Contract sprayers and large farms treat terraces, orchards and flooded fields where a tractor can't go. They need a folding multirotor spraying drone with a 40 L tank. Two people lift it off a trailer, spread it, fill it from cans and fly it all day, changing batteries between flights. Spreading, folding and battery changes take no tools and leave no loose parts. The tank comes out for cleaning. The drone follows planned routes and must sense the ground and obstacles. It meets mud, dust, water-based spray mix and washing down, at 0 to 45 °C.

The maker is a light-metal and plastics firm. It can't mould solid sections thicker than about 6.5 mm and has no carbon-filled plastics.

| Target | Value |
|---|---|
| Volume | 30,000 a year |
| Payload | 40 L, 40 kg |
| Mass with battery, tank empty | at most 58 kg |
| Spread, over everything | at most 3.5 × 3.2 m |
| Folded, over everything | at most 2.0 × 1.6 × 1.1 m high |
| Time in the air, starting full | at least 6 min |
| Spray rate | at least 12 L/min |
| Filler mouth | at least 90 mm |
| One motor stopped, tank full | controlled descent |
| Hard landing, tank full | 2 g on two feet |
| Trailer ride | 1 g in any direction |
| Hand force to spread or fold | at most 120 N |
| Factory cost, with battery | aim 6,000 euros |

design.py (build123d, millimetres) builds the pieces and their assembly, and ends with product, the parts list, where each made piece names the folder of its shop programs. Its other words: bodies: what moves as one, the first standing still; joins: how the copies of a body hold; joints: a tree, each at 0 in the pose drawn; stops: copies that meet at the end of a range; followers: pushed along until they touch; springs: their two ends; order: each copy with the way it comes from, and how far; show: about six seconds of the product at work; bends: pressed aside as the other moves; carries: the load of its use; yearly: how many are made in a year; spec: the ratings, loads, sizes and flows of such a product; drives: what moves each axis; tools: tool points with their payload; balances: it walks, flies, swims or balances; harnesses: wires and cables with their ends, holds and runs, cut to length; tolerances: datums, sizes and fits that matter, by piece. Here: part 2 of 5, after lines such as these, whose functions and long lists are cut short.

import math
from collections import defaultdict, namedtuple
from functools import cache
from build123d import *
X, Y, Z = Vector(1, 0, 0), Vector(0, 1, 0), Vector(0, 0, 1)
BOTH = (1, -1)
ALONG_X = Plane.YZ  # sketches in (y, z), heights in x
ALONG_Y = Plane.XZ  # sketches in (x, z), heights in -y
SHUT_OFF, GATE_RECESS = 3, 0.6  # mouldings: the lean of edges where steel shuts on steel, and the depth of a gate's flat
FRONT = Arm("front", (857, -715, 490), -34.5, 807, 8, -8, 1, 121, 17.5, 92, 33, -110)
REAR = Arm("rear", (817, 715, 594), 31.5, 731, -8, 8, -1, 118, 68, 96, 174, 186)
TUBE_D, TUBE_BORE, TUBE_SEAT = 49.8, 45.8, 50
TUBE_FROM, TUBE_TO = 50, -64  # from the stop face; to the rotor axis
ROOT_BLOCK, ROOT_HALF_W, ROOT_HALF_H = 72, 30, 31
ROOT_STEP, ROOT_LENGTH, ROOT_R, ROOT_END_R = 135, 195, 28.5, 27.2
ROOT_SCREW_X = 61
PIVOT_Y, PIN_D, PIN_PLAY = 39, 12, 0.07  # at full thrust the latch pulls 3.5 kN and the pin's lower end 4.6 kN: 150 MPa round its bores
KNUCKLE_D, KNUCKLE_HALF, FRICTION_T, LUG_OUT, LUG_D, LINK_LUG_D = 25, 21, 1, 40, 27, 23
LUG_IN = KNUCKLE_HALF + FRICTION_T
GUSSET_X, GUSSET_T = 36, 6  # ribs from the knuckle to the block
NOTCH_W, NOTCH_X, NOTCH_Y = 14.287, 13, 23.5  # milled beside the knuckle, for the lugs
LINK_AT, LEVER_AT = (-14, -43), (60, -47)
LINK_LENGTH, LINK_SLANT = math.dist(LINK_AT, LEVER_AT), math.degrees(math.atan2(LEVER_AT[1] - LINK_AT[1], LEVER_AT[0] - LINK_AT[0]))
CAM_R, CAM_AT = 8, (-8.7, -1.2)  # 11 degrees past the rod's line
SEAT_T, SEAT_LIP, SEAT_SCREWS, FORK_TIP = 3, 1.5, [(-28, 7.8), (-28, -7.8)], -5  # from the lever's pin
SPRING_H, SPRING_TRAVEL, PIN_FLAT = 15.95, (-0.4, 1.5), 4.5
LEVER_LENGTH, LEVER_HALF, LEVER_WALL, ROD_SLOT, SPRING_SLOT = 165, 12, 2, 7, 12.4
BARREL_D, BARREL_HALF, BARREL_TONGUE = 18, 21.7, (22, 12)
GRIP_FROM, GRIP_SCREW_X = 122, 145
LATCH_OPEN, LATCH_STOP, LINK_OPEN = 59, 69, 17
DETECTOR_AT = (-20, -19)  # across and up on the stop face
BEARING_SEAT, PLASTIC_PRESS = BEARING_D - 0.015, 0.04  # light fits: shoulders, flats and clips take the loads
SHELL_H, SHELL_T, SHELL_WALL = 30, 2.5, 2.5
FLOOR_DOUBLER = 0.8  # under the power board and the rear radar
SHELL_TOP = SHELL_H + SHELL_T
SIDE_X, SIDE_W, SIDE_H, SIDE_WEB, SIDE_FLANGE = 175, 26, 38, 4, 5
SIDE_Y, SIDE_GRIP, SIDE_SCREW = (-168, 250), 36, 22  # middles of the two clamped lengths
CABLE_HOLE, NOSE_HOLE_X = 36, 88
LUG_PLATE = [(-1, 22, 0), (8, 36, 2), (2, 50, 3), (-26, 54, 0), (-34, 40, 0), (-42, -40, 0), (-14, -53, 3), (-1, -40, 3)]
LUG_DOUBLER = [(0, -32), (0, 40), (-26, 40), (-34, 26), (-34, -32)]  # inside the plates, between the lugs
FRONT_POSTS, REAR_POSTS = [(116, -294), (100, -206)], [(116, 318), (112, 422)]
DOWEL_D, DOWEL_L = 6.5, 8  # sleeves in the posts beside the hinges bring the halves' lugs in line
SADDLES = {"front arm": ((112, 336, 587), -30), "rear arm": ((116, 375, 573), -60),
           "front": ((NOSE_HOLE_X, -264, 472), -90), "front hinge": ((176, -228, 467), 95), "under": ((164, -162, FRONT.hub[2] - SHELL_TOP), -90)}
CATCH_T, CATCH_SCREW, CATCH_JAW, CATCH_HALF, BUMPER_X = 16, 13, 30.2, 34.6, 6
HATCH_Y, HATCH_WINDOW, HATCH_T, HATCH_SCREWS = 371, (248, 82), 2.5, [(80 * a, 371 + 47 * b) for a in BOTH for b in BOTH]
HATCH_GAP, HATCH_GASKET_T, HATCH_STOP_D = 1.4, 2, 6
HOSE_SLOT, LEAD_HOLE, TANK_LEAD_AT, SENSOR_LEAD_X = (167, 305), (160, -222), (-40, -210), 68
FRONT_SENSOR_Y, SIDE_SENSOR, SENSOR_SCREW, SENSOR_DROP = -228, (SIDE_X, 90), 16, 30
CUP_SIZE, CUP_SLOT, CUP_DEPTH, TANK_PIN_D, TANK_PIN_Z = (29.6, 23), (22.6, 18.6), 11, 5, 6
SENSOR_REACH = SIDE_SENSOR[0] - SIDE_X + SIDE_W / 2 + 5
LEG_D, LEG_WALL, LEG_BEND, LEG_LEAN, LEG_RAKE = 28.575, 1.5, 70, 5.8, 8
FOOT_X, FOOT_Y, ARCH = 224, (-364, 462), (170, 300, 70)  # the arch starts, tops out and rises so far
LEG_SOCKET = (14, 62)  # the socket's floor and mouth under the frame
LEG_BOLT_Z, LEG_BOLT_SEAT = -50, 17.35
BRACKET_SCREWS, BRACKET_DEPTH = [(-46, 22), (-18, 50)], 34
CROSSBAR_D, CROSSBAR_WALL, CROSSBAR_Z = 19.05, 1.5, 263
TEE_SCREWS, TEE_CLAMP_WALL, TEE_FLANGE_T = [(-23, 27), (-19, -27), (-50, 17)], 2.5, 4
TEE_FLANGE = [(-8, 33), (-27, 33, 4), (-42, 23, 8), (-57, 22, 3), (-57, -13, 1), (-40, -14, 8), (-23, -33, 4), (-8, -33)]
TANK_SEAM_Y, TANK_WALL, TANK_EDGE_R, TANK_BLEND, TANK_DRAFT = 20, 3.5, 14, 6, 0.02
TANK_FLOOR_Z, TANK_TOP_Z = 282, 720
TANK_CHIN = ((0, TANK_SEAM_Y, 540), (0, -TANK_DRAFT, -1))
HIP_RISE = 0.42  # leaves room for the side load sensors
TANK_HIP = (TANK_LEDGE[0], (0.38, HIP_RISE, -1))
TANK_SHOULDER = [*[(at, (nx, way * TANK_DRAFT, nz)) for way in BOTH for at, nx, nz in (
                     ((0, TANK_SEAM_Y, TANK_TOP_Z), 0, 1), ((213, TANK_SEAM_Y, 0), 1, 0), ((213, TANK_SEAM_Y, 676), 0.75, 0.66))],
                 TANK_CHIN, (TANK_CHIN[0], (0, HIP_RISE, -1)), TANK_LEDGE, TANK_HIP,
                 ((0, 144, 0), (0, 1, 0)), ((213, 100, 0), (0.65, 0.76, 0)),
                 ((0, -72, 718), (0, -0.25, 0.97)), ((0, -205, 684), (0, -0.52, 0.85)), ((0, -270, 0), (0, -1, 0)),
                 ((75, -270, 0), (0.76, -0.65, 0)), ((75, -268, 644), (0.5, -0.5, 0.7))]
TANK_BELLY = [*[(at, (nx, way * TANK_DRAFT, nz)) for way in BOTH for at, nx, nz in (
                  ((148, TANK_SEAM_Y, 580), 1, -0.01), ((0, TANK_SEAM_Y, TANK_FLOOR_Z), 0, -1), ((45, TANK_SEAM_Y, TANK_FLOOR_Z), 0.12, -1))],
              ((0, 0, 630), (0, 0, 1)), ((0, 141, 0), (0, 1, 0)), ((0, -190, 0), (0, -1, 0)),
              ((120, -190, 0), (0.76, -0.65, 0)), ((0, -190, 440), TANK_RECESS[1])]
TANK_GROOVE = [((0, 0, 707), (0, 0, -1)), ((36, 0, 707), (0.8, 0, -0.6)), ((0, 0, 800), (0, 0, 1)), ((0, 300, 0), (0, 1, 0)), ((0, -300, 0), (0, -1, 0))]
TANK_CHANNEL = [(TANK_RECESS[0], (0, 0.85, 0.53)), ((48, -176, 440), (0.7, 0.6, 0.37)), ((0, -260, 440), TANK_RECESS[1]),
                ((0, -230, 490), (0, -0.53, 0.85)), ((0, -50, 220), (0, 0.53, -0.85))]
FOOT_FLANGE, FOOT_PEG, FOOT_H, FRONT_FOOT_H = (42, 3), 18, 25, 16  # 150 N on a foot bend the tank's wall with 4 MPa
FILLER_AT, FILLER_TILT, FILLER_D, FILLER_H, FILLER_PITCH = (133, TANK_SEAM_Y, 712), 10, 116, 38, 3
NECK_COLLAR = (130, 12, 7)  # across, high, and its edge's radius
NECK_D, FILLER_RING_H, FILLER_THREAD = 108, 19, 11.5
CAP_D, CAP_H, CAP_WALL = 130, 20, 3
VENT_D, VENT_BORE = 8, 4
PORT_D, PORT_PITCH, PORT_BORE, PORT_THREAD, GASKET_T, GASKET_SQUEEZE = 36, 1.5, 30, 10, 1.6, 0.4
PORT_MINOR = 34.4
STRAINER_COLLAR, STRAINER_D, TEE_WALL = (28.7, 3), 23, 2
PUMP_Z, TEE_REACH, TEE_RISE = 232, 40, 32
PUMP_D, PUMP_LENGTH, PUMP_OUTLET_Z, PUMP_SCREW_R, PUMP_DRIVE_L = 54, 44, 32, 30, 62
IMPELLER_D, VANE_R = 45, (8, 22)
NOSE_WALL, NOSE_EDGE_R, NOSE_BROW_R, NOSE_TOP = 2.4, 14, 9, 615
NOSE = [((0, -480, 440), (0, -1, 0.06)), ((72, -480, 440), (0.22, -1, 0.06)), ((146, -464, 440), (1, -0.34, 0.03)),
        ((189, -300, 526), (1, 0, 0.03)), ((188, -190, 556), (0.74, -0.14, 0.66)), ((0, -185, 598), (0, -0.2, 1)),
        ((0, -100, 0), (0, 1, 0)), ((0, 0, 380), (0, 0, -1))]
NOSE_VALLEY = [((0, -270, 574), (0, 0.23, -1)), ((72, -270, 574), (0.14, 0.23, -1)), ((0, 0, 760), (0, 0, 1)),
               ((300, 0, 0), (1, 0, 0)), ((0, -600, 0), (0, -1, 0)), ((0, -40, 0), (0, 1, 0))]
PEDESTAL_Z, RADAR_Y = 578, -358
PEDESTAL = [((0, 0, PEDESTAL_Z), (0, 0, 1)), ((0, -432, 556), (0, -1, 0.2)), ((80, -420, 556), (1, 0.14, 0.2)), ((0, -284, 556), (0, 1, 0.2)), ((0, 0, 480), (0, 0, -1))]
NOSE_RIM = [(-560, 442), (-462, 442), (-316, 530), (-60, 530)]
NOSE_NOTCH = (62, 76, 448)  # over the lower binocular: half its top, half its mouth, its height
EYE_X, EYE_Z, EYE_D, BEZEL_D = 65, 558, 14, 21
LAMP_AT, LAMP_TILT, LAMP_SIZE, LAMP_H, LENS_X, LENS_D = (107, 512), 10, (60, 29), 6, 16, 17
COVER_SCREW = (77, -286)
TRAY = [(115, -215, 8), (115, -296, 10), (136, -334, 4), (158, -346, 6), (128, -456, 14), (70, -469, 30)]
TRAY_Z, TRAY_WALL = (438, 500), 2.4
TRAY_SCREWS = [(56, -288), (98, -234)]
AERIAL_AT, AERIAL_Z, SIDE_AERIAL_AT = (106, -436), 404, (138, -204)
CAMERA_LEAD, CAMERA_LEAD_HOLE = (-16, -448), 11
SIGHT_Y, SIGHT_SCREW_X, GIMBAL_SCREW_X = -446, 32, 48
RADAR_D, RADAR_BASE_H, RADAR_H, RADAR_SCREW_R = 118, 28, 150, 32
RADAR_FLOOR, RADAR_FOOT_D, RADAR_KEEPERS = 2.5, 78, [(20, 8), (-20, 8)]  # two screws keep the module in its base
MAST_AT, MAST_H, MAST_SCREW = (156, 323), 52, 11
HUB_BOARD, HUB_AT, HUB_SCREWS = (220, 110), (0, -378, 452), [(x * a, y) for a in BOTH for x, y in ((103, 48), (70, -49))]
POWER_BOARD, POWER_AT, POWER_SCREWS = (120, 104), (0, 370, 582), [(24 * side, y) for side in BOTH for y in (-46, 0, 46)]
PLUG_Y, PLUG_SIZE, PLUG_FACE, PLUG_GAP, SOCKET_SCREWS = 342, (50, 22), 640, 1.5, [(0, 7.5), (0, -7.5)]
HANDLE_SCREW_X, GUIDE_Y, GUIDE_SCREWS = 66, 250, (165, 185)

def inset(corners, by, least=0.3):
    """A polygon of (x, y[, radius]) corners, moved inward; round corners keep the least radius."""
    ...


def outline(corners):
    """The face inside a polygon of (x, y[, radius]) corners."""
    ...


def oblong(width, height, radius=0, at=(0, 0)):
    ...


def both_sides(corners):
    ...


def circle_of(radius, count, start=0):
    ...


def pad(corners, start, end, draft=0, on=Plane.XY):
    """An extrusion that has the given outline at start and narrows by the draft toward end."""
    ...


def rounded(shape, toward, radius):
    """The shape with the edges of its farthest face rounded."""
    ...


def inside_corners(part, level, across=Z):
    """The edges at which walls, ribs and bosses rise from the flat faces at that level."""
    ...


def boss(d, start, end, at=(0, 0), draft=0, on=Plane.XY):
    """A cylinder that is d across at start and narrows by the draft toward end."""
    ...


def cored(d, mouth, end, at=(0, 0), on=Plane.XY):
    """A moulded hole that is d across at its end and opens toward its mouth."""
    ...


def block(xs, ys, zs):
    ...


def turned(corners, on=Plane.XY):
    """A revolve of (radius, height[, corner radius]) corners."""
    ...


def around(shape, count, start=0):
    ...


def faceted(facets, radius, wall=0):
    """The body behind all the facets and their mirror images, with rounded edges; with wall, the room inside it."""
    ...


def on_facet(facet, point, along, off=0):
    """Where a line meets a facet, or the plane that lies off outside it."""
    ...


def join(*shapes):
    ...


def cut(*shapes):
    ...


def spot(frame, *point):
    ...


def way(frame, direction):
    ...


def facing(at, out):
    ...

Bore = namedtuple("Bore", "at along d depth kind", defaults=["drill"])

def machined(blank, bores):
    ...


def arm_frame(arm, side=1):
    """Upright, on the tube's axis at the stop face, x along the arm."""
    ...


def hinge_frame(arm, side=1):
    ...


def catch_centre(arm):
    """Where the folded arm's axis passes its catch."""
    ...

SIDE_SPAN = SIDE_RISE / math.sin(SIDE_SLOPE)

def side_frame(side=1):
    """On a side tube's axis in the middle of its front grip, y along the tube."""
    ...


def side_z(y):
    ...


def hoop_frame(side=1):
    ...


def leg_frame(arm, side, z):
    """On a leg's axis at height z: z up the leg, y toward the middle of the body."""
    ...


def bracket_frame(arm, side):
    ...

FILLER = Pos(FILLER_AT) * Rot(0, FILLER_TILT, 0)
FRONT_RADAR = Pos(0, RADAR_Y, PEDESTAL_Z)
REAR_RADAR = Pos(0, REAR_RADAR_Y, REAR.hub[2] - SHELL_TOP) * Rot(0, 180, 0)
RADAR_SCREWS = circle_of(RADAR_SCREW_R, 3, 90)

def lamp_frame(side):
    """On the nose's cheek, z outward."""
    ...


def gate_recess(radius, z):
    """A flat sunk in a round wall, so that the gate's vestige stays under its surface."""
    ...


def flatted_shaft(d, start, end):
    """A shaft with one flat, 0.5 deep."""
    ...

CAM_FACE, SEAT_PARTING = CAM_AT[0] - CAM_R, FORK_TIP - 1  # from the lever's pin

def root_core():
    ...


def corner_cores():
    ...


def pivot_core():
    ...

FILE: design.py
@cache
def arm_root_casting():
    w, h = ROOT_HALF_W, ROOT_HALF_H
    bays = [[(5, 23, 1.5), (5, -23, 1.5), (31, 0, 1.5)], [(68, 23, 1.5), (68, -23, 1.5), (42, 0, 1.5)],
            *[[(7, up * 27, 1.5), (66, up * 27, 1.5), (36.5, up * 1.5, 1.5)] for up in BOTH]]
    with BuildPart() as root:
        for side in BOTH:
            join(pad(oblong(ROOT_BLOCK + 4, 2 * h, 3, (ROOT_BLOCK / 2 - 2, 0)), 0, side * w, 1, ALONG_Y))
            cut(*[pad(bay, side * (w + 0.1), side * 6, 2, ALONG_Y) for bay in bays])
        cut(block((-5, 0), (-40, 40), (-40, 40)))  # stop face
        add(turned([(0, 1), (ROOT_R, 1), (ROOT_R, ROOT_STEP), (ROOT_END_R, ROOT_STEP + 3), (ROOT_END_R, ROOT_LENGTH), (0, ROOT_LENGTH)], ALONG_X))
        r = KNUCKLE_D / 2
        knuckle = boss(KNUCKLE_D, -h, h, (0, PIVOT_Y)) + block((0, r), (14, PIVOT_Y), (-h, h)) - pad([(8.9, 13), (r + 1, 13), (r + 1, PIVOT_Y + r), (8.4, PIVOT_Y + r)], -h, h)
        add(knuckle & pad(oblong(60, 2 * KNUCKLE_HALF + 2), -14, -PIVOT_Y - r, 1, ALONG_Y))
        gusset = pad([(0, 14), (GUSSET_X, 14), (GUSSET_X, w - 1), (r * 0.55, PIVOT_Y + r * 0.82), (0, PIVOT_Y)], -h, h)
        join(*[gusset & pad(oblong(GUSSET_X, GUSSET_T + 0.6, at=(GUSSET_X / 2, up * (KNUCKLE_HALF - GUSSET_T / 2 - 0.3))), -14, -PIVOT_Y - r, 0.6, ALONG_Y) for up in BOTH])
        face, tip = LEVER_AT[0] + CAM_FACE - SEAT_T, LEVER_AT[1] + FORK_TIP
        fork = pad([(4, -22.5), (4, 1 - w), (22, -38, 6), (face - 15, tip), (50, tip), (50, -22.5)], -h, h)  # the latch rod lies in it
        join(*[fork & pad(oblong(40, LEVER_HALF - 4.6, at=(face - 20, up * (LEVER_HALF + 4) / 2)), -tip, 22.5, -0.6, ALONG_Y) for up in BOTH])
        cut(root_core(), pivot_core(), *corner_cores())
    return root.part


ARM_ROOT_BORES = [Bore((0, PIVOT_Y, KNUCKLE_HALF), -Z, PIN_D, 2 * KNUCKLE_HALF + 1, "ream"), Bore((0, PIVOT_Y, -KNUCKLE_HALF), Z, PIN_D, 1, "sink"),
                  *[Bore((LEVER_AT[0] + x, LEVER_AT[1] + FORK_TIP, z), Y, 3, 7, "tap") for x, z in SEAT_SCREWS],
                  *[Bore((ROOT_SCREW_X, 0, up * ROOT_HALF_H), Z * -up, 6, 9, "tap") for up in BOTH]]


def make_arm_root():
    with BuildPart() as root:
        add(arm_root_casting())
        cut(boss(TUBE_SEAT, TUBE_FROM, ROOT_LENGTH, on=ALONG_X))
        with BuildSketch(ALONG_Y.offset(-NOTCH_Y)):
            with GridLocations(0, 2 * KNUCKLE_HALF + NOTCH_W, 1, 2):
                SlotCenterToCenter(2 * NOTCH_X, NOTCH_W)
        extrude(amount=-ROOT_HALF_W, mode=Mode.SUBTRACT)
    return machined(root.part, ARM_ROOT_BORES)


PIN_HEAD, PIN_END = (17, 3), 0.6 - LUG_OUT  # short of the lug's face, so that its screw squeezes the friction plates
PIN_TAP = Bore((0, 0, PIN_END), Z, 6, 10, "tap")
LEVER_PIN_BORES = [Bore(X * PIN_FLAT, -X, 5.1, PIN_D)]
BARREL_BORES = [Bore((0, 0, BARREL_HALF), -Z, PIN_D, 2 * BARREL_HALF + 1, "ream"), Bore((BARREL_TONGUE[0], 0, 0), -X, 6, BARREL_TONGUE[0] - 2, "tap")]


def make_hinge_pin():
    with BuildPart() as pin:
        add(boss(PIN_D - PIN_PLAY, PIN_END, LUG_OUT))
        add(boss(PIN_HEAD[0], LUG_OUT, LUG_OUT + PIN_HEAD[1]))
        chamfer(pin.edges().filter_by(GeomType.CIRCLE).sort_by(Axis.Z)[0], 0.5)
    return machined(pin.part, [PIN_TAP])


def barrel_section():
    r, (length, width) = BARREL_D / 2, BARREL_TONGUE
    return outline([(-r, -r, r - 0.2), (7, -r, 6), (12, -width / 2, 4), (length, -width / 2, 1), (length, width / 2, 1), (12, width / 2, 4), (7, r, 6), (-r, r, r - 0.2)])


def make_link_barrel():
    """Takes the latch rod's pull to both ends of the link's pin."""
    with BuildPart() as barrel:
        extrude(barrel_section(), BARREL_HALF, both=True)
    return machined(barrel.part, BARREL_BORES)


def make_lever_pin():
    with BuildPart() as pin:
        Cylinder((PIN_D - PIN_PLAY) / 2, 2 * LEVER_HALF + 2)
        chamfer(pin.edges().filter_by(GeomType.CIRCLE).sort_by(Axis.Z)[0], 0.5)
        cut(*[block((side * PIN_FLAT, side * PIN_D), (-PIN_D, PIN_D), (-PIN_D / 2, PIN_D / 2)) for side in BOTH])  # seats for the springs and the rod's step
    return machined(pin.part, LEVER_PIN_BORES)


LEVER_PLAN = [(-20, -LEVER_HALF), (10, -LEVER_HALF), (60, -15, 30), (GRIP_FROM - 6, -9, 10), (LEVER_LENGTH, -8, 3)]
LEVER_PLAN += [(x, -z, *r) for x, z, *r in reversed(LEVER_PLAN)]
LEVER_BACK = [(27, -9.4), (56, -5), (LEVER_LENGTH, -3.8)]


def lever_handle():
    side = [(CAM_AT[0], CAM_AT[1] - CAM_R + 0.1), *LEVER_BACK, (LEVER_LENGTH, 2.5), (40, 5, 30), (2, 9.5, 10), (-11, CAM_AT[1] + CAM_R - 0.6)]
    return (pad(side, -20, 20) + boss(2 * CAM_R, -20, 20, CAM_AT)) & pad(LEVER_PLAN, -20, 20, on=ALONG_Y)


def lever_channel():
    """Open toward the arm; the springs and their nut lie in its head."""
    floor = pad([(-7, -SPRING_SLOT / 2), (6, -SPRING_SLOT / 2), *[(x, y + LEVER_WALL) for x, y in LEVER_BACK], (LEVER_LENGTH, 12), (-7, 12)], -20, 20)
    head = [(-7, SPRING_SLOT / 2), (8, SPRING_SLOT / 2), (16, LEVER_HALF - LEVER_WALL)]
    return floor & pad([*[(x, -z) for x, z in head], *inset(LEVER_PLAN, LEVER_WALL)[2:-2], *reversed(head)], -20, 20, on=ALONG_Y)


@cache
def latch_lever_casting():
    rest = -LEVER_AT[1] - ROOT_END_R  # the heel lies on the root's sleeve
    swing = math.radians(LATCH_STOP + LINK_SLANT)
    edge = (3 - SPRING_SLOT / 2 * math.cos(swing)) / math.sin(swing)  # the back's edge stops the open lever on the rod
    with BuildPart() as lever:
        add(lever_handle())
        cut(lever_channel(), block((-7, edge), (-12, 12), (-SPRING_SLOT / 2, SPRING_SLOT / 2)), block((-20, 0), (-12, 12), (-ROD_SLOT / 2, ROD_SLOT / 2)))
        add(pad(oblong(3, 12, 1, (100, 0)), 3.5, -rest, on=ALONG_Y))
    return lever.part


LATCH_LEVER_BORES = [Bore((0, 0, LEVER_HALF), -Z, PIN_D, 2 * LEVER_HALF + 1, "ream"), Bore((GRIP_SCREW_X, -4, 0), Y, 3, LEVER_WALL + 1, "tap")]


def make_latch_lever():
    return machined(latch_lever_casting(), LATCH_LEVER_BORES)


def seat_slot():
    return pad(oblong(40, ROD_SLOT, at=(CAM_FACE - 5, 0)), -4.5, 14, -SHUT_OFF, ALONG_Y)


def make_cam_seat():
    """Caps the root's fork. Its lip is higher than the springs let the shut cam climb."""
    back, top = CAM_FACE - SEAT_T, FORK_TIP - 2.5
    lean = math.tan(math.radians(1))  # a little more than the fork's draft
    section = [(back - 14, FORK_TIP), (back - 13.9, top), (CAM_FACE, top), (CAM_FACE + SEAT_LIP, SEAT_PARTING), (CAM_FACE + SEAT_LIP - 0.2, CAM_AT[1]),
               (CAM_FACE, CAM_AT[1]), (CAM_FACE - 0.1, 10, 0.5), (back + (10 - FORK_TIP) * lean, 10), (back, FORK_TIP)]
    with BuildPart() as seat:
        join(*[pad(oblong(40, 2 * LEVER_HALF, at=(back, 0)), -SEAT_PARTING, end, 0.6, ALONG_Y) for end in (-12, 12)])
        add(pad(section, -20, 20), mode=Mode.INTERSECT)
        cut(boss(2 * CAM_R + 0.4, -20, 20, (CAM_AT[0] + 0.2, CAM_AT[1])), seat_slot(), *[boss(3.3, -FORK_TIP, -top, at, on=ALONG_Y) for at in SEAT_SCREWS])
    return seat.part


def grip_core():
    return boss(3.2, 2, 60, (GRIP_SCREW_X, 0), on=ALONG_Y) + boss(6.4, 6, 60, (GRIP_SCREW_X, 0), on=ALONG_Y)


def make_lever_grip():
    with BuildPart() as grip:
        add(pad(oblong(17, 27, 6, (0.5, 0)), GRIP_FROM, LEVER_LENGTH + 3, 1, ALONG_X))
        fillet(grip.faces().sort_by(Axis.X)[-1].edges(), 3)
        cut(lever_handle(), grip_core())
    return grip.part


# ---------------------------------------------------------------- centre frame

def frame_plan(arm):
    """The walls of the front or rear frame, seen from above."""
    def corner(x, y, radius=0):
        at = spot(arm_frame(arm), x, arm.aft * y, 0)
        return at.X, at.Y, radius

    inner, outer, horn = SIDE_X - 18, SIDE_X + 19, SIDE_Y[arm is REAR] + arm.aft * (SIDE_GRIP + 2)
    hinge = [(outer, corner(0, PIVOT_Y)[1] + arm.aft * 2, 0), corner(0, 22), corner(0, -30), corner(-31, -30, 3)]
    if arm is FRONT:
        return both_sides([(128, -196, 6), (inner, -172, 6), (inner, horn, 0), (outer, horn, 0), *hinge, (126, -305, 8)])
    return both_sides([(135, 305, 6), (inner, 285, 6), (inner, horn, 0), (outer, horn, 0), *hinge, (140, 366, 6), (140, 410, 12), (116, 435, 12)])


def side_screws(arm, up):
    """Seats of the screws that hold the side tubes in one shell, z outward."""
    return [side_frame(side) * Pos(0, SIDE_SPAN * (arm is REAR) + along * SIDE_SCREW, up * (SIDE_H / 2 + 3)) * Rot(90 - 90 * up, 0, 0) for side in BOTH for along in BOTH]


def pin_frames(arm, side):
    """The hinge pin's and the link shaft's."""
    return [hinge_frame(arm, side) * Pos(x, arm.aft * side * y, 0) for x, y in ((0, PIVOT_Y), LINK_AT)]


def bracket_screws(arm, side):
    """Where a leg bracket's screws enter the frame, z along them."""
    leg = bracket_frame(arm, side)
    return [facing(on_facet((leg.position, Z), spot(leg, side * arm.aft * x, y, 0), way(leg, Z)), way(leg, Z)) for x, y in BRACKET_SCREWS]


def frame_posts(arm):
    return both_sides(FRONT_POSTS if arm is FRONT else REAR_POSTS)


def frame_dowels(arm):
    return both_sides(frame_posts(arm)[:1])


def dowel_seats(arm, up):
    return [Bore((*at, arm.hub[2]), Z * up, DOWEL_D, DOWEL_L / 2 + 0.5 * (up > 0), "ream") for at in frame_dowels(arm)]


def plate_threads(arm, up):
    """M4 in a boss behind the plate: for the front load sensor, the nose tray and the battery guides."""
    if arm is FRONT:
        return both_sides([(SENSOR_SCREW, FRONT_SENSOR_Y)] if up > 0 else TRAY_SCREWS)
    return both_sides([(x, GUIDE_Y) for x in GUIDE_SCREWS])


def saddle_seat(name, side):
    """z away from the frame, x along the bundle."""
    (x, y, z), heading = SADDLES[name]
    return Pos(side * x, y, z) * Rot(0, 0, 90 + side * (heading - 90)) * Rot(180 * (name == "under"), 0, 0)


def cover_screw(side):
    return on_facet(NOSE_VALLEY[1], (*COVER_SCREW, 0), Z) - X * (1 - side) * COVER_SCREW[0]


@cache
def shell_casting(arm, up):
    """The upper (up = 1) or lower half of an end frame: a plate, its walls and the lugs of two hinges."""
    mid, plan = arm.hub[2], frame_plan(arm)
    under, top = mid + up * SHELL_H, mid + up * SHELL_TOP
    notches, lugs, wells = [], [], []
    bosses = [boss(10, under, mid, at, 1) for at in frame_posts(arm)]
    bosses += [boss(8, under + up, under - up * 4, at, 2) for at in plate_threads(arm, up)]
    for side in BOTH:
        level, to_pivot = arm_frame(arm, side), arm.aft * side
        horn = pad(oblong(SIDE_W + 2, 12, at=(side * SIDE_X, SIDE_Y[arm is REAR] + arm.aft * SIDE_GRIP)), mid, under, 1.5)
        notches += [level * boss(CABLE_HOLE, -6, 1, (0, -up), on=ALONG_X), horn & side_frame(side) * block((-20, 20), (-60, 500), (-SIDE_H / 2 - 0.3, SIDE_H / 2 + 0.3))]
        lugs.append(level * pad([(x, to_pivot * y, r) for x, y, r in LUG_PLATE], up * SHELL_H, up * SHELL_TOP, 3))
        if up < 0:  # thread for the detector
            bosses.append(level * pad(oblong(7.6, 15, 0.5, (-4.8, to_pivot * (DETECTOR_AT[0] - 1.3))), -SHELL_H, DETECTOR_AT[1] + 5.9, 0.6))
        bosses.append(level * pad([(x, to_pivot * y) for x, y in LUG_DOUBLER], up * SHELL_H, up * (SHELL_H - 2), 20) & pad(inset(plan, 1), mid, under))
        for pin, d, heading in zip(pin_frames(arm, side), (LUG_D, LINK_LUG_D), (-155, 140)):
            x, y, _ = spot(level.inverse() * pin, 0, 0, up * (LUG_IN + LUG_OUT) / 2)
            centre = level * Pos(x, y, up * SHELL_H) * Rot(0, 0, to_pivot * heading)
            webs = [centre * pad(oblong(36, 4.8, at=(18, edge * (d / 2 - 2.9))), 0, -25 * up, 1.5) - pad(inset(plan, 1.5), mid, top) for edge in BOTH]
            slab = pin * turned([(0, up * LUG_IN), (KNUCKLE_D / 2 - 1, up * LUG_IN), (40, up * (LUG_IN + 4)), (40, up * LUG_OUT), (0, up * LUG_OUT)])  # its cone leads the knuckle in
            if d == LINK_LUG_D:  # fills the wedge between web and wall, which would leave a knife edge on the die
                webs.append(level * boss(6, up * SHELL_H, 0, (LINK_AT[0] - 2.5, to_pivot * -30.3), 1.5))
            bosses += [shape & slab for shape in (centre * (boss(d, 0, 25, draft=1.5) + boss(d, 0, -25, draft=1.5)), *webs)]
            lugs.append(centre * pad(oblong(32, d - 1, at=(16, 0)), 0, up * SHELL_T, 3))
            for end in BOTH:  # cored for the pin from both ends
                x, y, z = spot(pin, 0, 0, up * (LUG_IN + LUG_OUT) / 2 + end * 5)
                wells.append(boss(PIN_D - 1.8, z - end * 4, z + end * 20, (x, y), -0.8))
    for seat in side_screws(arm, up):
        at = tuple(seat.position)[:2]
        post = boss(21, top - up * 0.5, mid, at, 2)
        if (at[1] - SIDE_Y[arm is REAR]) * arm.aft > 0:  # runs out into the end wall
            post = pad(oblong(21, 34, 10, (at[0], at[1] + arm.aft * 6.5)), top - up * 0.5, mid, 2) & pad(inset(plan, 1), mid, top)
        bosses.append(post & seat * boss(60, -3, 40))
        wells.append(boss(16, top + up, mid, at, 2) & seat * boss(60, 0, 40))
    if arm is FRONT:
        notches += [boss(30, 298, 308, (side * NOSE_HOLE_X, mid - up), on=ALONG_Y) for side in BOTH]  # cables to the nose
    if arm is FRONT and up > 0:
        bosses += [boss(9, top - 1, cover_screw(side).Z - 6, tuple(cover_screw(side))[:2], 1) for side in BOTH]
    if arm is REAR and up > 0:
        wells.append(pad(oblong(*HATCH_WINDOW, 8, (0, HATCH_Y)), under - 1, top + 1, -3))
        wells += [pad(oblong(2 * MAST_SCREW + 7, 11, 5, at), under, under - 2.5, -3) for at in both_sides([MAST_AT])]
        bosses += [boss(7, under + 1, under - 7, at, 2) for at in HATCH_SCREWS]
        bosses += [pad(oblong(SIDE_W + 8, 9, at=(side * (SIDE_X + 0.5), GUIDE_Y)), under + 1, under - 4, 2) for side in BOTH]
    if arm is REAR and up < 0:
        bosses += [boss(8, under - 1, POWER_AT[2], (x, POWER_AT[1] + y), 2) for x, y in POWER_SCREWS]
        bosses.append(pad(inset(plan, 1.5), under, under + FLOOR_DOUBLER))
        wells += [pad(oblong(13, 34, 6, at), under + 2.5, top - 1, -3) for at in both_sides([HOSE_SLOT])]
        wells += [boss(8.4, under, under + 1, tuple(spot(REAR_RADAR, *at, 0))[:2], -10) for at in RADAR_SCREWS]
    if arm is FRONT and up < 0:
        bosses += [boss(10, under - 1, under + 4, at[:2], 2) for at in both_sides([SADDLES["under"][0]])]
    if up < 0:
        bosses += [boss(8.6, under, z, (x, y), 1) for x, y, z in both_sides([at for at, _ in SADDLES.values()]) if abs(z - mid) < SHELL_H]
        bosses += [boss(11 if arm is FRONT else 10, under - 1, under + 8, tuple(spot(seat, 0, 0, 5))[:2], 2) for side in BOTH for seat in bracket_screws(arm, side)]
    with BuildPart() as shell:
        add(pad(plan, under, mid, 0.6))
        cut(pad(inset(plan, SHELL_WALL), mid, under, 1.5), *notches)
        join(pad(plan, under, top, 3), *lugs, *bosses)
        cut(*wells)
    return shell.part


def shell_bores(arm, up):
    mid, inward = arm.hub[2], Z * -up
    top = mid + up * SHELL_TOP

    def through(places, d, kind="drill"):
        return [Bore((x, y, top), inward, d, SHELL_T + 1.5, kind) for x, y, *_ in places]

    bores = [Bore(seat.position, way(seat, -Z), 5.5, 4) for seat in side_screws(arm, up)]
    bores += [Bore((*at, top), inward, 5.5, SHELL_TOP + 1) if up > 0 else Bore((*at, mid), -Z, 5, 20, "tap") for at in frame_posts(arm)]
    bores += dowel_seats(arm, up)
    bores += [Bore((*at, top), inward, 4, SHELL_T + 5.5, "tap") for at in plate_threads(arm, up)]
    for side in BOTH:
        bores += [Bore(spot(pin, 0, 0, up * LUG_OUT), way(pin, inward), PIN_D, LUG_OUT - KNUCKLE_HALF, "ream") for pin in pin_frames(arm, side)]
        if up < 0:
            bores += [Bore(spot(seat, 0, 0, -0.5), way(seat, Z), 5, 14.5, "tap") for seat in bracket_screws(arm, side)]
            bores += [Bore(detector_frame(arm, side).position, way(arm_frame(arm, side), -X), 8, 11, "tap")]
            bores += [Bore(seat.position, way(seat, -Z), 4, 8, "tap") for seat in (saddle_seat(name, side) for name in SADDLES) if abs(seat.position.Z - mid) < 40]
    if arm is FRONT and up > 0:
        bores += through([(SENSOR_LEAD_X, FRONT_SENSOR_Y)], 10)
        bores += [Bore(cover_screw(side) - Z * 6, -Z, 4, 10, "tap") for side in BOTH]
    if arm is FRONT and up < 0:
        bores += through([TANK_LEAD_AT], 20) + through(both_sides([LEAD_HOLE]), 14) + through(both_sides([SIDE_AERIAL_AT]), 8.5)
    if arm is REAR and up > 0:
        bores += through(both_sides([(MAST_AT[0] + along * MAST_SCREW, MAST_AT[1]) for along in BOTH]), 3.4) + through(both_sides([MAST_AT]), 10)
        bores += [Bore((*at, top), -Z, 3, 11, "tap") for at in HATCH_SCREWS]
    if arm is REAR and up < 0:
        bores += through([spot(REAR_RADAR, *at, 0) for at in RADAR_SCREWS], 4.5) + through([REAR_RADAR.position], 14)
        bores += [Bore(Vector(POWER_AT) + at, -Z, 3, 8, "tap") for at in POWER_SCREWS]
    return bores


def detector_frame(arm, side):
    return arm_frame(arm, side) * facing((0, arm.aft * side * DETECTOR_AT[0], DETECTOR_AT[1]), X)


def make_front_frame_top():
    return machined(shell_casting(FRONT, 1), shell_bores(FRONT, 1))


def make_front_frame_bottom():
    return machined(shell_casting(FRONT, -1), shell_bores(FRONT, -1))


def make_rear_frame_top():
    return machined(shell_casting(REAR, 1), shell_bores(REAR, 1))


def make_rear_frame_bottom():
    return machined(shell_casting(REAR, -1), shell_bores(REAR, -1))


HATCH_PLAN = both_sides([(x, HATCH_Y + y, 4) for x, y in ((90, -54), (104, -45.5), (128.5, -45.5), (128.5, 45.5), (104, 45.5), (90, 54))])


def make_rear_hatch():
    """Covers the power board and its plugs. Collars under its screws set the gasket's squeeze."""
    socket = oblong(*PLUG_SIZE, 3, (0, PLUG_Y))
    with BuildPart() as hatch:
        add(pad(HATCH_PLAN, 0, HATCH_T, 2))
        join(*[pad(oblong(230, 2, at=(0, HATCH_Y + y)), HATCH_T, HATCH_T + 3, 3) for y in (0, 16, 32)], pad(inset(socket, -2.5), HATCH_T, HATCH_T + 5, 2))
        join(*[boss(HATCH_STOP_D, 0, -HATCH_GAP, at, 2) for at in HATCH_SCREWS])
        cut(pad(inset(socket, -0.3), 0, HATCH_T + 5, -1))
        with Locations(*HATCH_SCREWS):
            Hole(1.7)
    return hatch.part


HATCH_GASKET_HOLE = inset(oblong(*PLUG_SIZE, 3, (0, PLUG_Y)), 0.3)


def make_hatch_gasket():
    """Closed-cell sheet, stuck under the whole hatch."""
    with BuildPart() as gasket:
        with BuildSketch():
            add(outline(HATCH_PLAN))
            add(outline(HATCH_GASKET_HOLE), mode=Mode.SUBTRACT)
            with Locations(*HATCH_SCREWS):
                Circle(HATCH_STOP_D / 2, mode=Mode.SUBTRACT)
        extrude(amount=HATCH_GASKET_T)
    return gasket.part


SIDE_SECTION = oblong(SIDE_W, SIDE_H, 2), oblong(SIDE_W - 2 * SIDE_WEB, SIDE_H - 2 * SIDE_FLANGE, 1)
VALVE_ALONG, VALVE_SCREW = 90, 22  # along the side tube


def catch_screws(arm):
    return [Vector(SIDE_X + SIDE_W / 2, arm.catch_y + along * CATCH_SCREW, side_z(arm.catch_y)) for along in BOTH]


def tank_foot(side):
    """On the tank's ledge, z downward, x up the slope."""
    (x, y, z), (nx, ny, _) = on_facet(TANK_HIP, (*SIDE_SENSOR, 0), Z), TANK_HIP[1]
    return Plane((side * x, y, z), x_dir=(side * nx, ny, 0), z_dir=-Z).location


def sensor_button():
    """Over a side load sensor's base, level with the floor of its cup."""
    return spot(tank_foot(1), 0, 0, FOOT_H) - X * SENSOR_REACH


def side_tube_bores(side):
    local = side_frame().inverse()
    sensor = [sensor_button() + Vector(5, along * SENSOR_SCREW, -SENSOR_DROP) for along in BOTH]
    walls = [(spot(local, at), -1) for arm in (FRONT, REAR) for at in catch_screws(arm)] + [(spot(local, at), 1) for at in sensor]
    return [*[Bore((0, end + along * SIDE_SCREW, up * SIDE_H / 2), Z * -up, 5, SIDE_FLANGE + 2, "tap") for end in (0, SIDE_SPAN) for along in BOTH for up in BOTH],
            *[Bore((0, VALVE_ALONG + along * VALVE_SCREW, -SIDE_H / 2), Z, 4, SIDE_FLANGE + 2, "tap") for along in BOTH],
            *[Bore((side * at.X, at.Y, at.Z), X * side * inward, 4, SIDE_WEB + 2, "tap") for at, inward in walls]]


def side_tube(side):
    with BuildPart() as tube:
        with BuildSketch(ALONG_Y.offset(SIDE_GRIP)):
            add(outline(SIDE_SECTION[0]))
            add(outline(SIDE_SECTION[1]), mode=Mode.SUBTRACT)
        extrude(amount=-SIDE_SPAN - 2 * SIDE_GRIP)
    return machined(tube.part, side_tube_bores(side))


def make_right_side_tube():
    return side_tube(1)


def make_left_side_tube():
    return side_tube(-1)


def catch_seats(arm):
    """Where the catch's screw heads bear, from the folded arm's axis."""
    return [at - catch_centre(arm) + X * 3 for at in catch_screws(arm)]


@cache
def catch_moulding(arm):
    """A ribbed C round the folded arm's root, about that arm's axis."""
    seat, face, jaw = catch_seats(arm)[0], CATCH_T / 2, CATCH_JAW
    back = seat.X - 3
    if arm is FRONT:
        plan = [(back, -14), (-24, -CATCH_HALF, 10), (12, -CATCH_HALF, 2), (12, 35.5, 2), (4, 48, 3), (-4, 45, 2), (-36, 45, 4), (back + 4, 88, 2), (back, 88)]
        pocket = [(back + 3, -12, 1), (-23.5, -32, 6), (-8.6, -32.8), (-8.6, 20), (9, 20), (9, 34.5, 1), (3, 44, 1), (-3, 42, 1), (-37.5, 42.5, 4), (back + 3, 84, 0.8)]
    else:
        plan = [(back, -56), (back + 5, -56, 2), (-42, -CATCH_HALF, 14), (12, -CATCH_HALF, 2), (12, CATCH_HALF, 2), (-26, CATCH_HALF, 14), (back, 4)]
        pocket = [(back + 3, -53, 1), (-43, -32, 6), (-8.6, -32.8), (-8.6, 32.8), (-25, 32, 10), (back + 3, 2.5, 1)]
    ribs = [Rot(0, angle, 0) * pad(oblong(90, 2.2, at=(-45, 0)), face, -CATCH_T, 0.6, ALONG_Y) for angle in ((-14, 10, 30) if arm is FRONT else (-20, 8))]
    with BuildPart() as catch:
        add(pad(plan, face, -face, 0.6, ALONG_Y))
        cut(pad(pocket, -face, face - 3, 0.6, ALONG_Y) - [boss(2 * jaw + 6, CATCH_T, -CATCH_T, (1, 0), 0.6, ALONG_Y), *ribs])
        cut(pad([(60, jaw + 5.3), (-jaw, jaw - 2.6, jaw - 0.4), (-jaw, 2.6 - jaw, jaw - 0.4), (60, -jaw - 5.3)], -face, face, 0.6, ALONG_Y))
        join(*[pad(oblong(t, 14, 0.5, (back + 3 - t / 2, seat.Z)), end * face, end * (CATCH_SCREW + 5.5), 0.6, ALONG_Y) for end, t in ((1, 3), (-1, 2.8))])  # ears
    return catch.part


def catch_bores(arm):
    return [Bore(at + X * 0.5, -X, 4.5, 5) for at in catch_seats(arm)]


def make_front_catch():
    return machined(catch_moulding(FRONT), catch_bores(FRONT))


def make_rear_catch():
    return machined(catch_moulding(REAR), catch_bores(REAR))


# ---------------------------------------------------------------- landing gear

def hoop_corners():
    """The hoop's centre line in its own plane, (y, z)."""
    front, rear = (spot(hoop_frame().inverse() * bracket_frame(arm, 1), 0, 0, -LEG_SOCKET[0]) for arm in (FRONT, REAR))
    (a, b), (start, crest, rise) = FOOT_Y, ARCH
    return [(front.Y, front.Z), (a, 0), (a + start, 0), (a + crest, rise), (b - crest, rise), (b - start, 0), (b, 0), (rear.Y, rear.Z)]


def hoop_bores():
    legs = [hoop_frame().inverse() * bracket_frame(arm, 1) for arm in (FRONT, REAR)]
    return [Bore(spot(leg, LEG_D / 2, 0, LEG_BOLT_Z), way(leg, -X), 4.5, LEG_D + 1) for leg in legs]


def make_landing_hoop():
    with BuildPart() as hoop:
        with BuildLine(Plane.YZ) as line:
            FilletPolyline(*hoop_corners(), radius=LEG_BEND)
        path = line.wire()
        with BuildSketch(Plane(path @ 0, z_dir=path % 0)):
            Circle(LEG_D / 2)
            Circle(LEG_D / 2 - LEG_WALL, mode=Mode.SUBTRACT)
        sweep(path=path)
    return machined(hoop.part, hoop_bores())


def bracket_seat(hand):
    """The frame's underside, as a leg bracket sees it."""
    leg = bracket_frame(FRONT, hand)
    return leg.inverse() * Pos(leg.position)

@cache
def leg_bracket_casting(hand):
    (floor, mouth), under = LEG_SOCKET, -BRACKET_DEPTH
    plan = [(hand * x, y, r) for x, y, r in [(25, -25, 17), (25, 9, 20), (-15, 73, 14), (-68, 20, 14), (-13, -25, 14)]]
    with BuildPart() as bracket:
        add(pad(plan, 16, under, 0.7))
        fillet(bracket.faces().sort_by(Axis.Z)[0].edges(), 4)
        cut(pad(inset(plan, 2.6), 16, under + 3, 1.2))
        add(turned([(0, 3 - floor), (16.4, 3 - floor, 2), (17, under + 2), (17.6, under + 2), (17, -mouth), (0, -mouth)]))
        join(*[boss(9.6, under + 2, 16, (hand * x, y), 0.8) for x, y in BRACKET_SCREWS])
        cut(*[boss(4.6, under, under + 14, (hand * x, y), 1.5) for x, y in BRACKET_SCREWS])
        cut(bracket_seat(hand) * boss(300, 0, 60), boss(LEG_D - 0.2, -mouth, -floor - 0.4, draft=0.8))
    return bracket.part


LEG_SOCKET_BORE = Bore((0, 0, -LEG_SOCKET[1]), Z, 29, LEG_SOCKET[1] - LEG_SOCKET[0], "flat")


def leg_bracket_bores(hand):
    return [Bore((17.3, 0, LEG_BOLT_Z), -X, 4.5, 36), *[Bore((hand * x, y, -BRACKET_DEPTH), Z, 5.5, BRACKET_DEPTH + 12) for x, y in BRACKET_SCREWS]]


def make_leg_bracket_a():
    return machined(leg_bracket_casting(1), [LEG_SOCKET_BORE, *leg_bracket_bores(1)])


def make_leg_bracket_b():
    return machined(leg_bracket_casting(-1), [LEG_SOCKET_BORE, *leg_bracket_bores(-1)])


def tee_frame(arm, side):
    """Where the crossbar meets a leg: x outward along the bar, the leg in the xy plane."""
    leg = leg_frame(arm, side, CROSSBAR_Z)
    return Plane(leg.position, x_dir=X * side, z_dir=(X * side).cross(way(leg, Z))).location


CROSSBAR_HALF = round(tee_frame(FRONT, 1).position.X - LEG_D / 2 - 3)


TEE_AXES = [Plane((0, 0, 0), x_dir=-Z, z_dir=along) for along in (way(tee_frame(FRONT, 1).inverse() * leg_frame(FRONT, 1, CROSSBAR_Z), Z), X)]


def tee_tubes(wall):
    leg, bar = TEE_AXES
    return [boss(LEG_D + 2 * wall, -36 + wall, 36 - wall, on=leg), boss(CROSSBAR_D + 2 * wall, -62 + wall, 0 if wall else CROSSBAR_HALF + 0.1 - tee_frame(FRONT, 1).position.X, on=bar)]


def tee_cove(d, side, start, end, on):
    """The rounded corner between the flange and the socket of a tube."""
    foot, crest = ((-high, side * math.sqrt((d / 2 + TEE_CLAMP_WALL) ** 2 - high ** 2)) for high in (TEE_FLANGE_T, TEE_FLANGE_T + 2))
    return pad([(*foot, 1), (foot[0], foot[1] + side), (-2, foot[1]), (crest[0], crest[1] - side), (crest[0], crest[1] - side * 0.1)], start, end, on=on)


def make_tee_clamp_a():
    with BuildPart() as half:
        join(*tee_tubes(TEE_CLAMP_WALL), pad(TEE_FLANGE, 0, TEE_FLANGE_T, 2))
        join(tee_cove(LEG_D, 1, -31, 31, TEE_AXES[0]), *[tee_cove(CROSSBAR_D, side, -56, -10, TEE_AXES[1]) for side in BOTH])
        cut(*tee_tubes(0), block((-70, 30), (-50, 50), (-30, 0.3)))  # the gap lets the screws squeeze
        with Locations(*TEE_SCREWS):
            Hole(1.7)
    return half.part


def make_tee_clamp_b():
    with BuildPart() as half:
        add(make_tee_clamp_a().mirror(Plane.XY))
    return half.part


def make_crossbar():
    with BuildPart() as bar:
        with BuildSketch(ALONG_X):
            Circle(CROSSBAR_D / 2)
            Circle(CROSSBAR_D / 2 - CROSSBAR_WALL, mode=Mode.SUBTRACT)
        extrude(amount=CROSSBAR_HALF, both=True)
    return bar.part


# ---------------------------------------------------------------- tank and pumps

TANK_OUTLET_Z = PUMP_Z + TEE_RISE + GASKET_T
FLOAT_AT = Vector(60, TANK_BELLY[7][0][1], 320)


@cache
def tank_body(wall=0, neck=0):
    """Built too large by the blend radius and shrunk, which rounds its inside corners."""
    with BuildPart() as body:
        add(faceted(TANK_BELLY, TANK_EDGE_R + 6, -TANK_BLEND))
        cut(faceted(TANK_CHANNEL, 10, TANK_BLEND))
        add(faceted(TANK_SHOULDER, TANK_EDGE_R, -TANK_BLEND))
        cut(faceted(TANK_GROOVE, 8, TANK_BLEND))
        add(FILLER * boss(NECK_D + 2 * TANK_BLEND, -30, FILLER_H + TANK_BLEND + neck))
        r, h = NECK_COLLAR[0] / 2 + TANK_BLEND, NECK_COLLAR[1] + TANK_BLEND
        add(FILLER * turned([(0, -30), (r, -30), (r, h, NECK_COLLAR[2] + TANK_BLEND), (0, h)]))
        offset(amount=-TANK_BLEND - wall, kind=Kind.ARC)
    return body.part


TANK_BORES = [Bore((0, TANK_SEAM_Y, TANK_FLOOR_Z), Z, PORT_D, 2 * TANK_WALL, "flat"), Bore(FLOAT_AT, -Y, 16.5, 2 * TANK_WALL)]


def make_tank():
    with BuildPart() as tank:
        add(tank_body())
        cut(tank_body(TANK_WALL, 2 * TANK_WALL))
    return machined(tank.part, TANK_BORES)


def foot_seat(facet):
    return Plane(Rot(0, Vector(facet[1]).get_angle(-Z), 0))


def foot_moulding(facet, height):
    """Welded under a facet of the tank, in a jig."""
    r, seat = FOOT_PEG / 2, foot_seat(facet)
    with BuildPart() as foot:
        add(boss(FOOT_FLANGE[0], -12, 16, draft=1) & boss(60, 0, FOOT_FLANGE[1], on=seat))
        add(turned([(0, -6), (r + 0.2, -6), (r - 0.1, height - 3), (r - 2.5, height), (0, height)]))
        cut(boss(FOOT_PEG - 7, -6, height - 3, draft=1), boss(60, 0, -20, on=seat))
    return foot.part


TANK_FOOT_BORES = [Bore(out * FOOT_PEG / 2 + Z * (FOOT_H - TANK_PIN_Z), -out, TANK_PIN_D + 1, FOOT_PEG + 1)
                   for out in (Vector(TANK_HIP[1][0], side * HIP_RISE).normalized() for side in BOTH)]


def make_tank_foot():
    """One cross hole takes the pin on the right side, the other on the left."""
    return machined(foot_moulding(TANK_HIP, FOOT_H), TANK_FOOT_BORES)


def make_front_tank_foot():
    return foot_moulding(TANK_CHIN, FRONT_FOOT_H)


def make_filler_ring():
    """Welded round the blown neck, for the cap's thread."""
    with BuildPart() as ring:
        add(turned([(NECK_D / 2, 0), (FILLER_D / 2 - 1.9, 0), (FILLER_D / 2 - 1.85, -3.1), (FILLER_D / 2 - 0.04, -3.1), (FILLER_D / 2 + 0.06, 0.5 - FILLER_THREAD),
                    (FILLER_D / 2 - 1.85, 0.5 - FILLER_THREAD), (FILLER_D / 2 - 1.95, -FILLER_RING_H), (NECK_D / 2 + 0.3, -FILLER_RING_H)]))
        cut(gate_recess(FILLER_D / 2, 0.5 - FILLER_THREAD))
    return ring.part


SPIGOT_COLLAR = (22, TANK_FLOOR_Z - TANK_OUTLET_Z)


def make_outlet_spigot():
    """Welded into the tank's floor."""
    r, (collar, floor) = PORT_D / 2, SPIGOT_COLLAR
    with BuildPart() as spigot:
        add(turned([(PORT_BORE / 2, 0), (r - 0.05, 0), (r + 0.08, floor - 3), (collar, floor - 3), (collar, floor), (r, floor), (r, floor + 2.8), (PORT_BORE / 2 + 0.2, floor + 2.8)]))
    return spigot.part


def make_tank_cap(bore=FILLER_D):
    """About the underside of its crown."""
    r, skirt = FILLER_D / 2, CAP_WALL - CAP_H
    with BuildPart() as cap:
        add(turned([(0, 5), (36, 5), (42, 0), (r - 1.6, 0), (r - 1.52, -4.5), (bore / 2, -4.6), (bore / 2 + 0.2 * (bore < FILLER_D), skirt), (r + 5, skirt), (r + 4.9, skirt + 3), (r + 3.4, skirt + 3), (r + 3, CAP_WALL, 2.5),
                    (43, CAP_WALL), (37, 8, 2), (11, 8), (10, 10, 1), (0, 10)]))
        join(*around(pad(oblong(6, 4, 1, (CAP_D / 2 - 2, 0)), skirt, 1, 1.5), 12))  # grip ribs
        join(*around(pad(oblong(22, 3, 1, (48, 0)), 2, 9, 2), 4))
        cut(cored(VENT_D, 4, 10))  # for the vent valve
    return cap.part


def washer(outside, bore, thickness, lead=0):
    with BuildPart() as ring:
        with BuildSketch():
            Circle(outside / 2)
            Circle(bore / 2, mode=Mode.SUBTRACT)
        extrude(amount=thickness)
        if lead:
            chamfer(ring.edges().filter_by(GeomType.CIRCLE).group_by(SortBy.RADIUS)[-1], lead)
    return ring.part


CAP_GASKET, PORT_GASKET = (FILLER_D - 3.2, FILLER_D - 16), (PORT_D - 2, 26)


def make_cap_gasket():
    return washer(*CAP_GASKET, GASKET_T + GASKET_SQUEEZE)


def make_port_gasket():
    return washer(*PORT_GASKET, GASKET_T + GASKET_SQUEEZE)


def make_union_nut(bore=PORT_D):
    """Left-handed at its foot and right-handed at its top, so that it draws two ports onto their gasket."""
    length = 2 * PORT_THREAD + GASKET_T
    with BuildPart() as nut:
        add(boss(PORT_D + 6, 0, length, draft=1))
        join(*around(pad(oblong(6, 3.4, 0.8, (PORT_D / 2 + 4, 0)), 0, length, 1), 16))
        cut(*[boss(bore, length / 2, mouth, draft=-0.8 * (bore < PORT_D)) for mouth in (0, length)])
    return nut.part


def make_filter_cap(bore=PORT_D):
    mouth = -PORT_THREAD - GASKET_T
    with BuildPart() as cap:
        add(boss(PORT_D + 6, mouth, 5, draft=1))
        join(*around(pad(oblong(20, 3.4, 1.2, (PORT_D / 2, 0)), mouth, 10, 1), 6))
        cut(cored(PORT_MINOR, mouth, 0), boss(bore, 0.1 - GASKET_T, mouth))
        cut(boss(24.9, 0, 2.5))  # socket for the strainer
    return cap.part


def tee_cores():
    """The outlet tee's passages: right, left, up and forward. The tank feeds the room behind the strainer's collar, and the pumps draw from before it."""
    def chamber(wall):
        r = PORT_BORE / 2 + wall
        return Rot(0, 90, 0) * turned([(0, TEE_REACH), (r, TEE_REACH), (r - 0.5, -8 - wall / 2, 1 + wall), (r - 9, -15 - wall, 1 + wall), (0, -15 - wall)], ALONG_Y)

    feed = oblong(16, 9, 4, (0, STRAINER_COLLAR[1] + 5))
    walls = [chamber(TEE_WALL), pad(inset(feed, -TEE_WALL), 0, TEE_RISE)]
    sides = [boss(PORT_BORE, side * TEE_REACH, side * 7, draft=0.6, on=ALONG_X) - walls + boss(12, side * 19, side * 8, (-7, 0), 1, ALONG_X) for side in BOTH]
    return [*sides, rounded(boss(PORT_BORE - 2, TEE_RISE, 17, draft=1), -Z, 1.5) + pad(feed, 19, 6, 1), chamber(0)]


def tee_branch(port):
    """The tee's run with one port blended into it."""
    with BuildPart() as run:
        r = PORT_D / 2
        add(turned([(0, -TEE_REACH), (r, -TEE_REACH), (r, -25), (r + 0.6, -23), (r + 0.6, 23), (r, 25), (r, TEE_REACH), (0, TEE_REACH)], ALONG_X))
        add(port)
        fillet(run.edges(Select.NEW), 1.6)
    return run.part


def make_outlet_tee():
    with BuildPart() as tee:
        add(tee_branch(boss(PORT_D, 0, TEE_RISE)))
        add(tee_branch(boss(PORT_D + 0.68, 0, TEE_REACH, draft=0.55, on=ALONG_Y)))
        for core in tee_cores():
            cut(core)
    return tee.part


PUMP_SCREWS = circle_of(PUMP_SCREW_R, 4, 45)


def pump_room():
    return turned([(0, 0), (PORT_BORE / 2, 0), (14.6, 21), (9, 21), (9, 24), (23.6, 24), (24, PUMP_LENGTH), (0, PUMP_LENGTH)])


def pump_outlet_core():
    return cored(10, -PUMP_D / 2 - 10, -22, (0, PUMP_OUTLET_Z), ALONG_Y)


@cache
def pump_housing_moulding():
    """z runs from the inlet toward the drive; the outlet points to +y."""
    r, seam = PUMP_D / 2, PUMP_OUTLET_Z
    with BuildPart() as housing:
        add(turned([(0, 0), (PORT_D / 2 - 0.03, 0), (PORT_D / 2 + 0.17, 21), (r - 0.2, 21, 2), (r, seam), (r - 0.2, PUMP_LENGTH), (0, PUMP_LENGTH)]))
        add(boss(18, -20, -r - 9, (0, seam), on=ALONG_Y))
        join(*[boss(8.4, seam, PUMP_LENGTH, at, 1) for at in PUMP_SCREWS])
        cut(pump_room(), pump_outlet_core(), *[cored(2.3, PUMP_LENGTH, seam + 2, at) for at in PUMP_SCREWS])
    return housing.part


PUMP_HOUSING_BORES = [Bore((0, PUMP_D / 2 + 9, PUMP_OUTLET_Z), -Y, 12, 16, "tap")]


def make_pump_housing():
    return machined(pump_housing_moulding(), PUMP_HOUSING_BORES)


def make_impeller():
    """Straight vanes, so that one impeller serves both pumps."""
    with BuildPart() as impeller:
        add(boss(IMPELLER_D, 37, 35, draft=2))
        add(boss(10, 35, 29, draft=1))
        join(*around(pad(oblong(VANE_R[1] - VANE_R[0], 1.8, at=(sum(VANE_R) / 2, 0)), 35, 25, 1), 6))
        cut(flatted_shaft(5 - PLASTIC_PRESS, 28, 38))
    return impeller.part


# ---------------------------------------------------------------- nose

@cache
def nose_body(wall=0):
    with BuildPart() as body:
        add(faceted(NOSE, NOSE_EDGE_R, NOSE_BROW_R))
        cut(faceted(NOSE_VALLEY, 60, -NOSE_BROW_R))
        offset(amount=NOSE_BROW_R - wall, kind=Kind.ARC)
        add(faceted(PEDESTAL, 10, wall))
        if not wall:
            fillet(body.edges(Select.NEW), NOSE_WALL / 2)
    return body.part


def nose_surround():
    """All that lies under the cover's rim, and the room of the tank behind it."""
    (x, y, _), (nx, ny, _) = TANK_SHOULDER[-2]
    prow = both_sides([(x + 1.5, y - 3, 14), (x + 1.5 - 300 * ny, y - 3 + 300 * nx, 0)])
    notch = both_sides([(NOSE_NOTCH[1], 300), (NOSE_NOTCH[1], NOSE_RIM[0][1]), (NOSE_NOTCH[0], NOSE_NOTCH[2])])
    return [pad([*NOSE_RIM, (NOSE_RIM[-1][0], 300), (NOSE_RIM[0][0], 300)], -300, 300, on=ALONG_X), pad(prow, NOSE_TOP, TRAY_Z[0], -SHUT_OFF), pad(notch, 465, 560, on=ALONG_Y)]


def cheek_screw(side):
    """Seat of the screw beside each lamp, z outward."""
    at, (nx, ny, nz) = on_facet(NOSE[2], (0, -432, 492), X), NOSE[2][1]
    return facing((side * at.X, at.Y, at.Z), (side * nx, ny, nz))


def cover_wells():
    return [Pos(cover_screw(side)) * boss(9, 6, -3.5, draft=2) for side in BOTH]


@cache
def nose_cover_moulding():
    with BuildPart() as cover:
        add(nose_body())
        cut(nose_body(NOSE_WALL))
        cut(*nose_surround())
        for side in BOTH:
            x, y, z = cover_screw(side)
            join(boss(13, z - 1.5, z - 6, (x, y), 2))
        cut(*cover_wells())
    return cover.part


EYE_SCREW = (56, -410)
NOSE_COVER_BORES = [
    *[Bore(spot(FRONT_RADAR, *at, 0), -Z, 4.5, 4) for at in RADAR_SCREWS], Bore(FRONT_RADAR.position, -Z, 16, 4),
    *[Bore((side * EYE_X, -434, EYE_Z), Y, EYE_D + 0.5, 14) for side in BOTH],
    *[Bore((*at, PEDESTAL_Z), -Z, 3.4, 4) for at in both_sides([EYE_SCREW])],
    *[Bore(cover_screw(side) - Z * 3.5, -Z, 4.5, 4) for side in BOTH],
    *[Bore(cheek_screw(side).position, way(cheek_screw(side), -Z), 3.2, 4) for side in BOTH],
    *[Bore(spot(lamp_frame(side), x, 0, 0), way(lamp_frame(side), -Z), d, 4) for side in BOTH for x, d in ((-LENS_X, 3.4), (0, 10), (LENS_X, 3.4))]]


def make_nose_cover():
    return machined(nose_cover_moulding(), NOSE_COVER_BORES)


def tray_body(wall=0):
    with BuildPart() as body:
        add(pad(inset(both_sides(TRAY), wall), TRAY_Z[1], TRAY_Z[0] + wall, 1))
        join(*[pad(inset(oblong(44, 36, 10, at), wall), TRAY_Z[0] + 4, AERIAL_Z + wall, 8) for at in both_sides([AERIAL_AT])])
    return body.part


def tray_step():
    """The tray's tail passes under the front frame."""
    under = FRONT.hub[2] - SHELL_TOP
    return pad([(-309, TRAY_Z[1] + 1), (-307, under), (-100, under), (-100, TRAY_Z[1] + 1)], -250, 250, on=ALONG_X)


def cheek_lug(side):
    """Reaches from the tray's rim out to the cover, whose screw bites in it."""
    seat = cheek_screw(side)
    (x, y, z), (nx, ny, _) = seat.position, way(seat, Z)
    return Plane((x, y, 0), x_dir=(nx, ny, 0), z_dir=Z) * pad(oblong(18.4, 5.8, 0.6, (-NOSE_WALL - 9.5, 0)), TRAY_Z[1], z - 4, 0.6)


def tray_wells():
    return [rounded(boss(10, TRAY_Z[0] - 1, FRONT.hub[2] - SHELL_TOP - 3, at, 1), Z, 0.8) for at in both_sides(TRAY_SCREWS)]


@cache
def nose_tray_moulding():
    floor = TRAY_Z[0] + TRAY_WALL
    with BuildPart() as tray:
        add(tray_body())
        cut(tray_body(TRAY_WALL), tray_step())
        join(*[boss(14, floor - 1, FRONT.hub[2] - SHELL_TOP, at, 1) for at in both_sides(TRAY_SCREWS)])
        join(*map(cheek_lug, BOTH))
        cut(*tray_wells())
        for x, y in HUB_SCREWS:
            join(boss(6.6, floor - 1, HUB_AT[2], (x, HUB_AT[1] + y), 1))
            cut(boss(2.3, floor + 1, HUB_AT[2], (x, HUB_AT[1] + y)))
        for level in (floor, TRAY_Z[0], AERIAL_Z + TRAY_WALL):
            fillet(inside_corners(tray.part, level), TRAY_WALL / 2)
        with BuildSketch(Plane((0, -224, floor))):
            with GridLocations(36, 0, 5, 1):
                SlotOverall(28, 3)  # drains
        extrude(amount=-TRAY_WALL, mode=Mode.SUBTRACT)
    return tray.part


NOSE_TRAY_BORES = [*[Bore((*at, FRONT.hub[2] - SHELL_TOP), -Z, 4.5, 4) for at in both_sides(TRAY_SCREWS)],
                   *[Bore((*at, AERIAL_Z), Z, 8.5, 4) for at in both_sides([AERIAL_AT])], Bore((*CAMERA_LEAD, TRAY_Z[0]), Z, CAMERA_LEAD_HOLE, 4),
                   *[Bore((x, SIGHT_Y, TRAY_Z[0]), Z, d, 4) for x, d in ((-SIGHT_SCREW_X, 3.4), (0, 14), (SIGHT_SCREW_X, 3.4))],
                   *[Bore(cheek_screw(side).position, way(cheek_screw(side), -Z), 2.3, 15) for side in BOTH]]


def make_nose_tray():
    return machined(nose_tray_moulding(), NOSE_TRAY_BORES)


def make_radar_base():
    r, foot, floor = RADAR_D / 2, RADAR_FOOT_D / 2 + 0.15, RADAR_FLOOR
    with BuildPart() as base:
        add(turned([(8, 0), (r - 1, 0, 2), (r, RADAR_BASE_H), (r - 1.5, RADAR_BASE_H), (r - 1.55, RADAR_BASE_H - 3), (r - 3.2, RADAR_BASE_H - 3), (r - 3.8, floor, 1), (8, floor)]))
        add(turned([(foot, floor), (foot + 1.8, floor), (foot + 1.7, floor + 4), (foot + 0.9, floor + 4), (foot + 0.05, floor + 3)]))  # centres the module
        with Locations(*RADAR_SCREWS):
            Hole(2.25)
        with Locations(*[facing(at, -Z) for at in RADAR_KEEPERS]):
            CounterSinkHole(1.7, 3.36, counter_sink_angle=90)
    return base.part


def make_radome():
    r, foot = RADAR_D / 2 - 1.6, RADAR_BASE_H - 3
    with BuildPart() as dome:
        add(turned([(r, foot), (54, RADAR_H, 5), (0, RADAR_H), (0, RADAR_H - 2), (52, RADAR_H - 2, 3), (r - 2, foot)]))
        cut(Rot(0, 0, 90) * gate_recess(r, foot))  # at the back
    return dome.part


def make_eye_bezel():
    with BuildPart() as bezel:
        add(turned([(EYE_D / 2 + 0.5, 0), (BEZEL_D / 2, 0), (BEZEL_D / 2 - 0.3, 2, 0.5), (EYE_D / 2 + 2, 2), (EYE_D / 2 + 0.5, 0.8)]))
    return bezel.part


def make_lamp_lens():
    with BuildPart() as lens:
        add(turned([(0, 0), (LENS_D / 2, 0), (LENS_D / 2 - 0.05, 2), (4, 3.5, 8), (0, 3.5)]))
    return lens.part
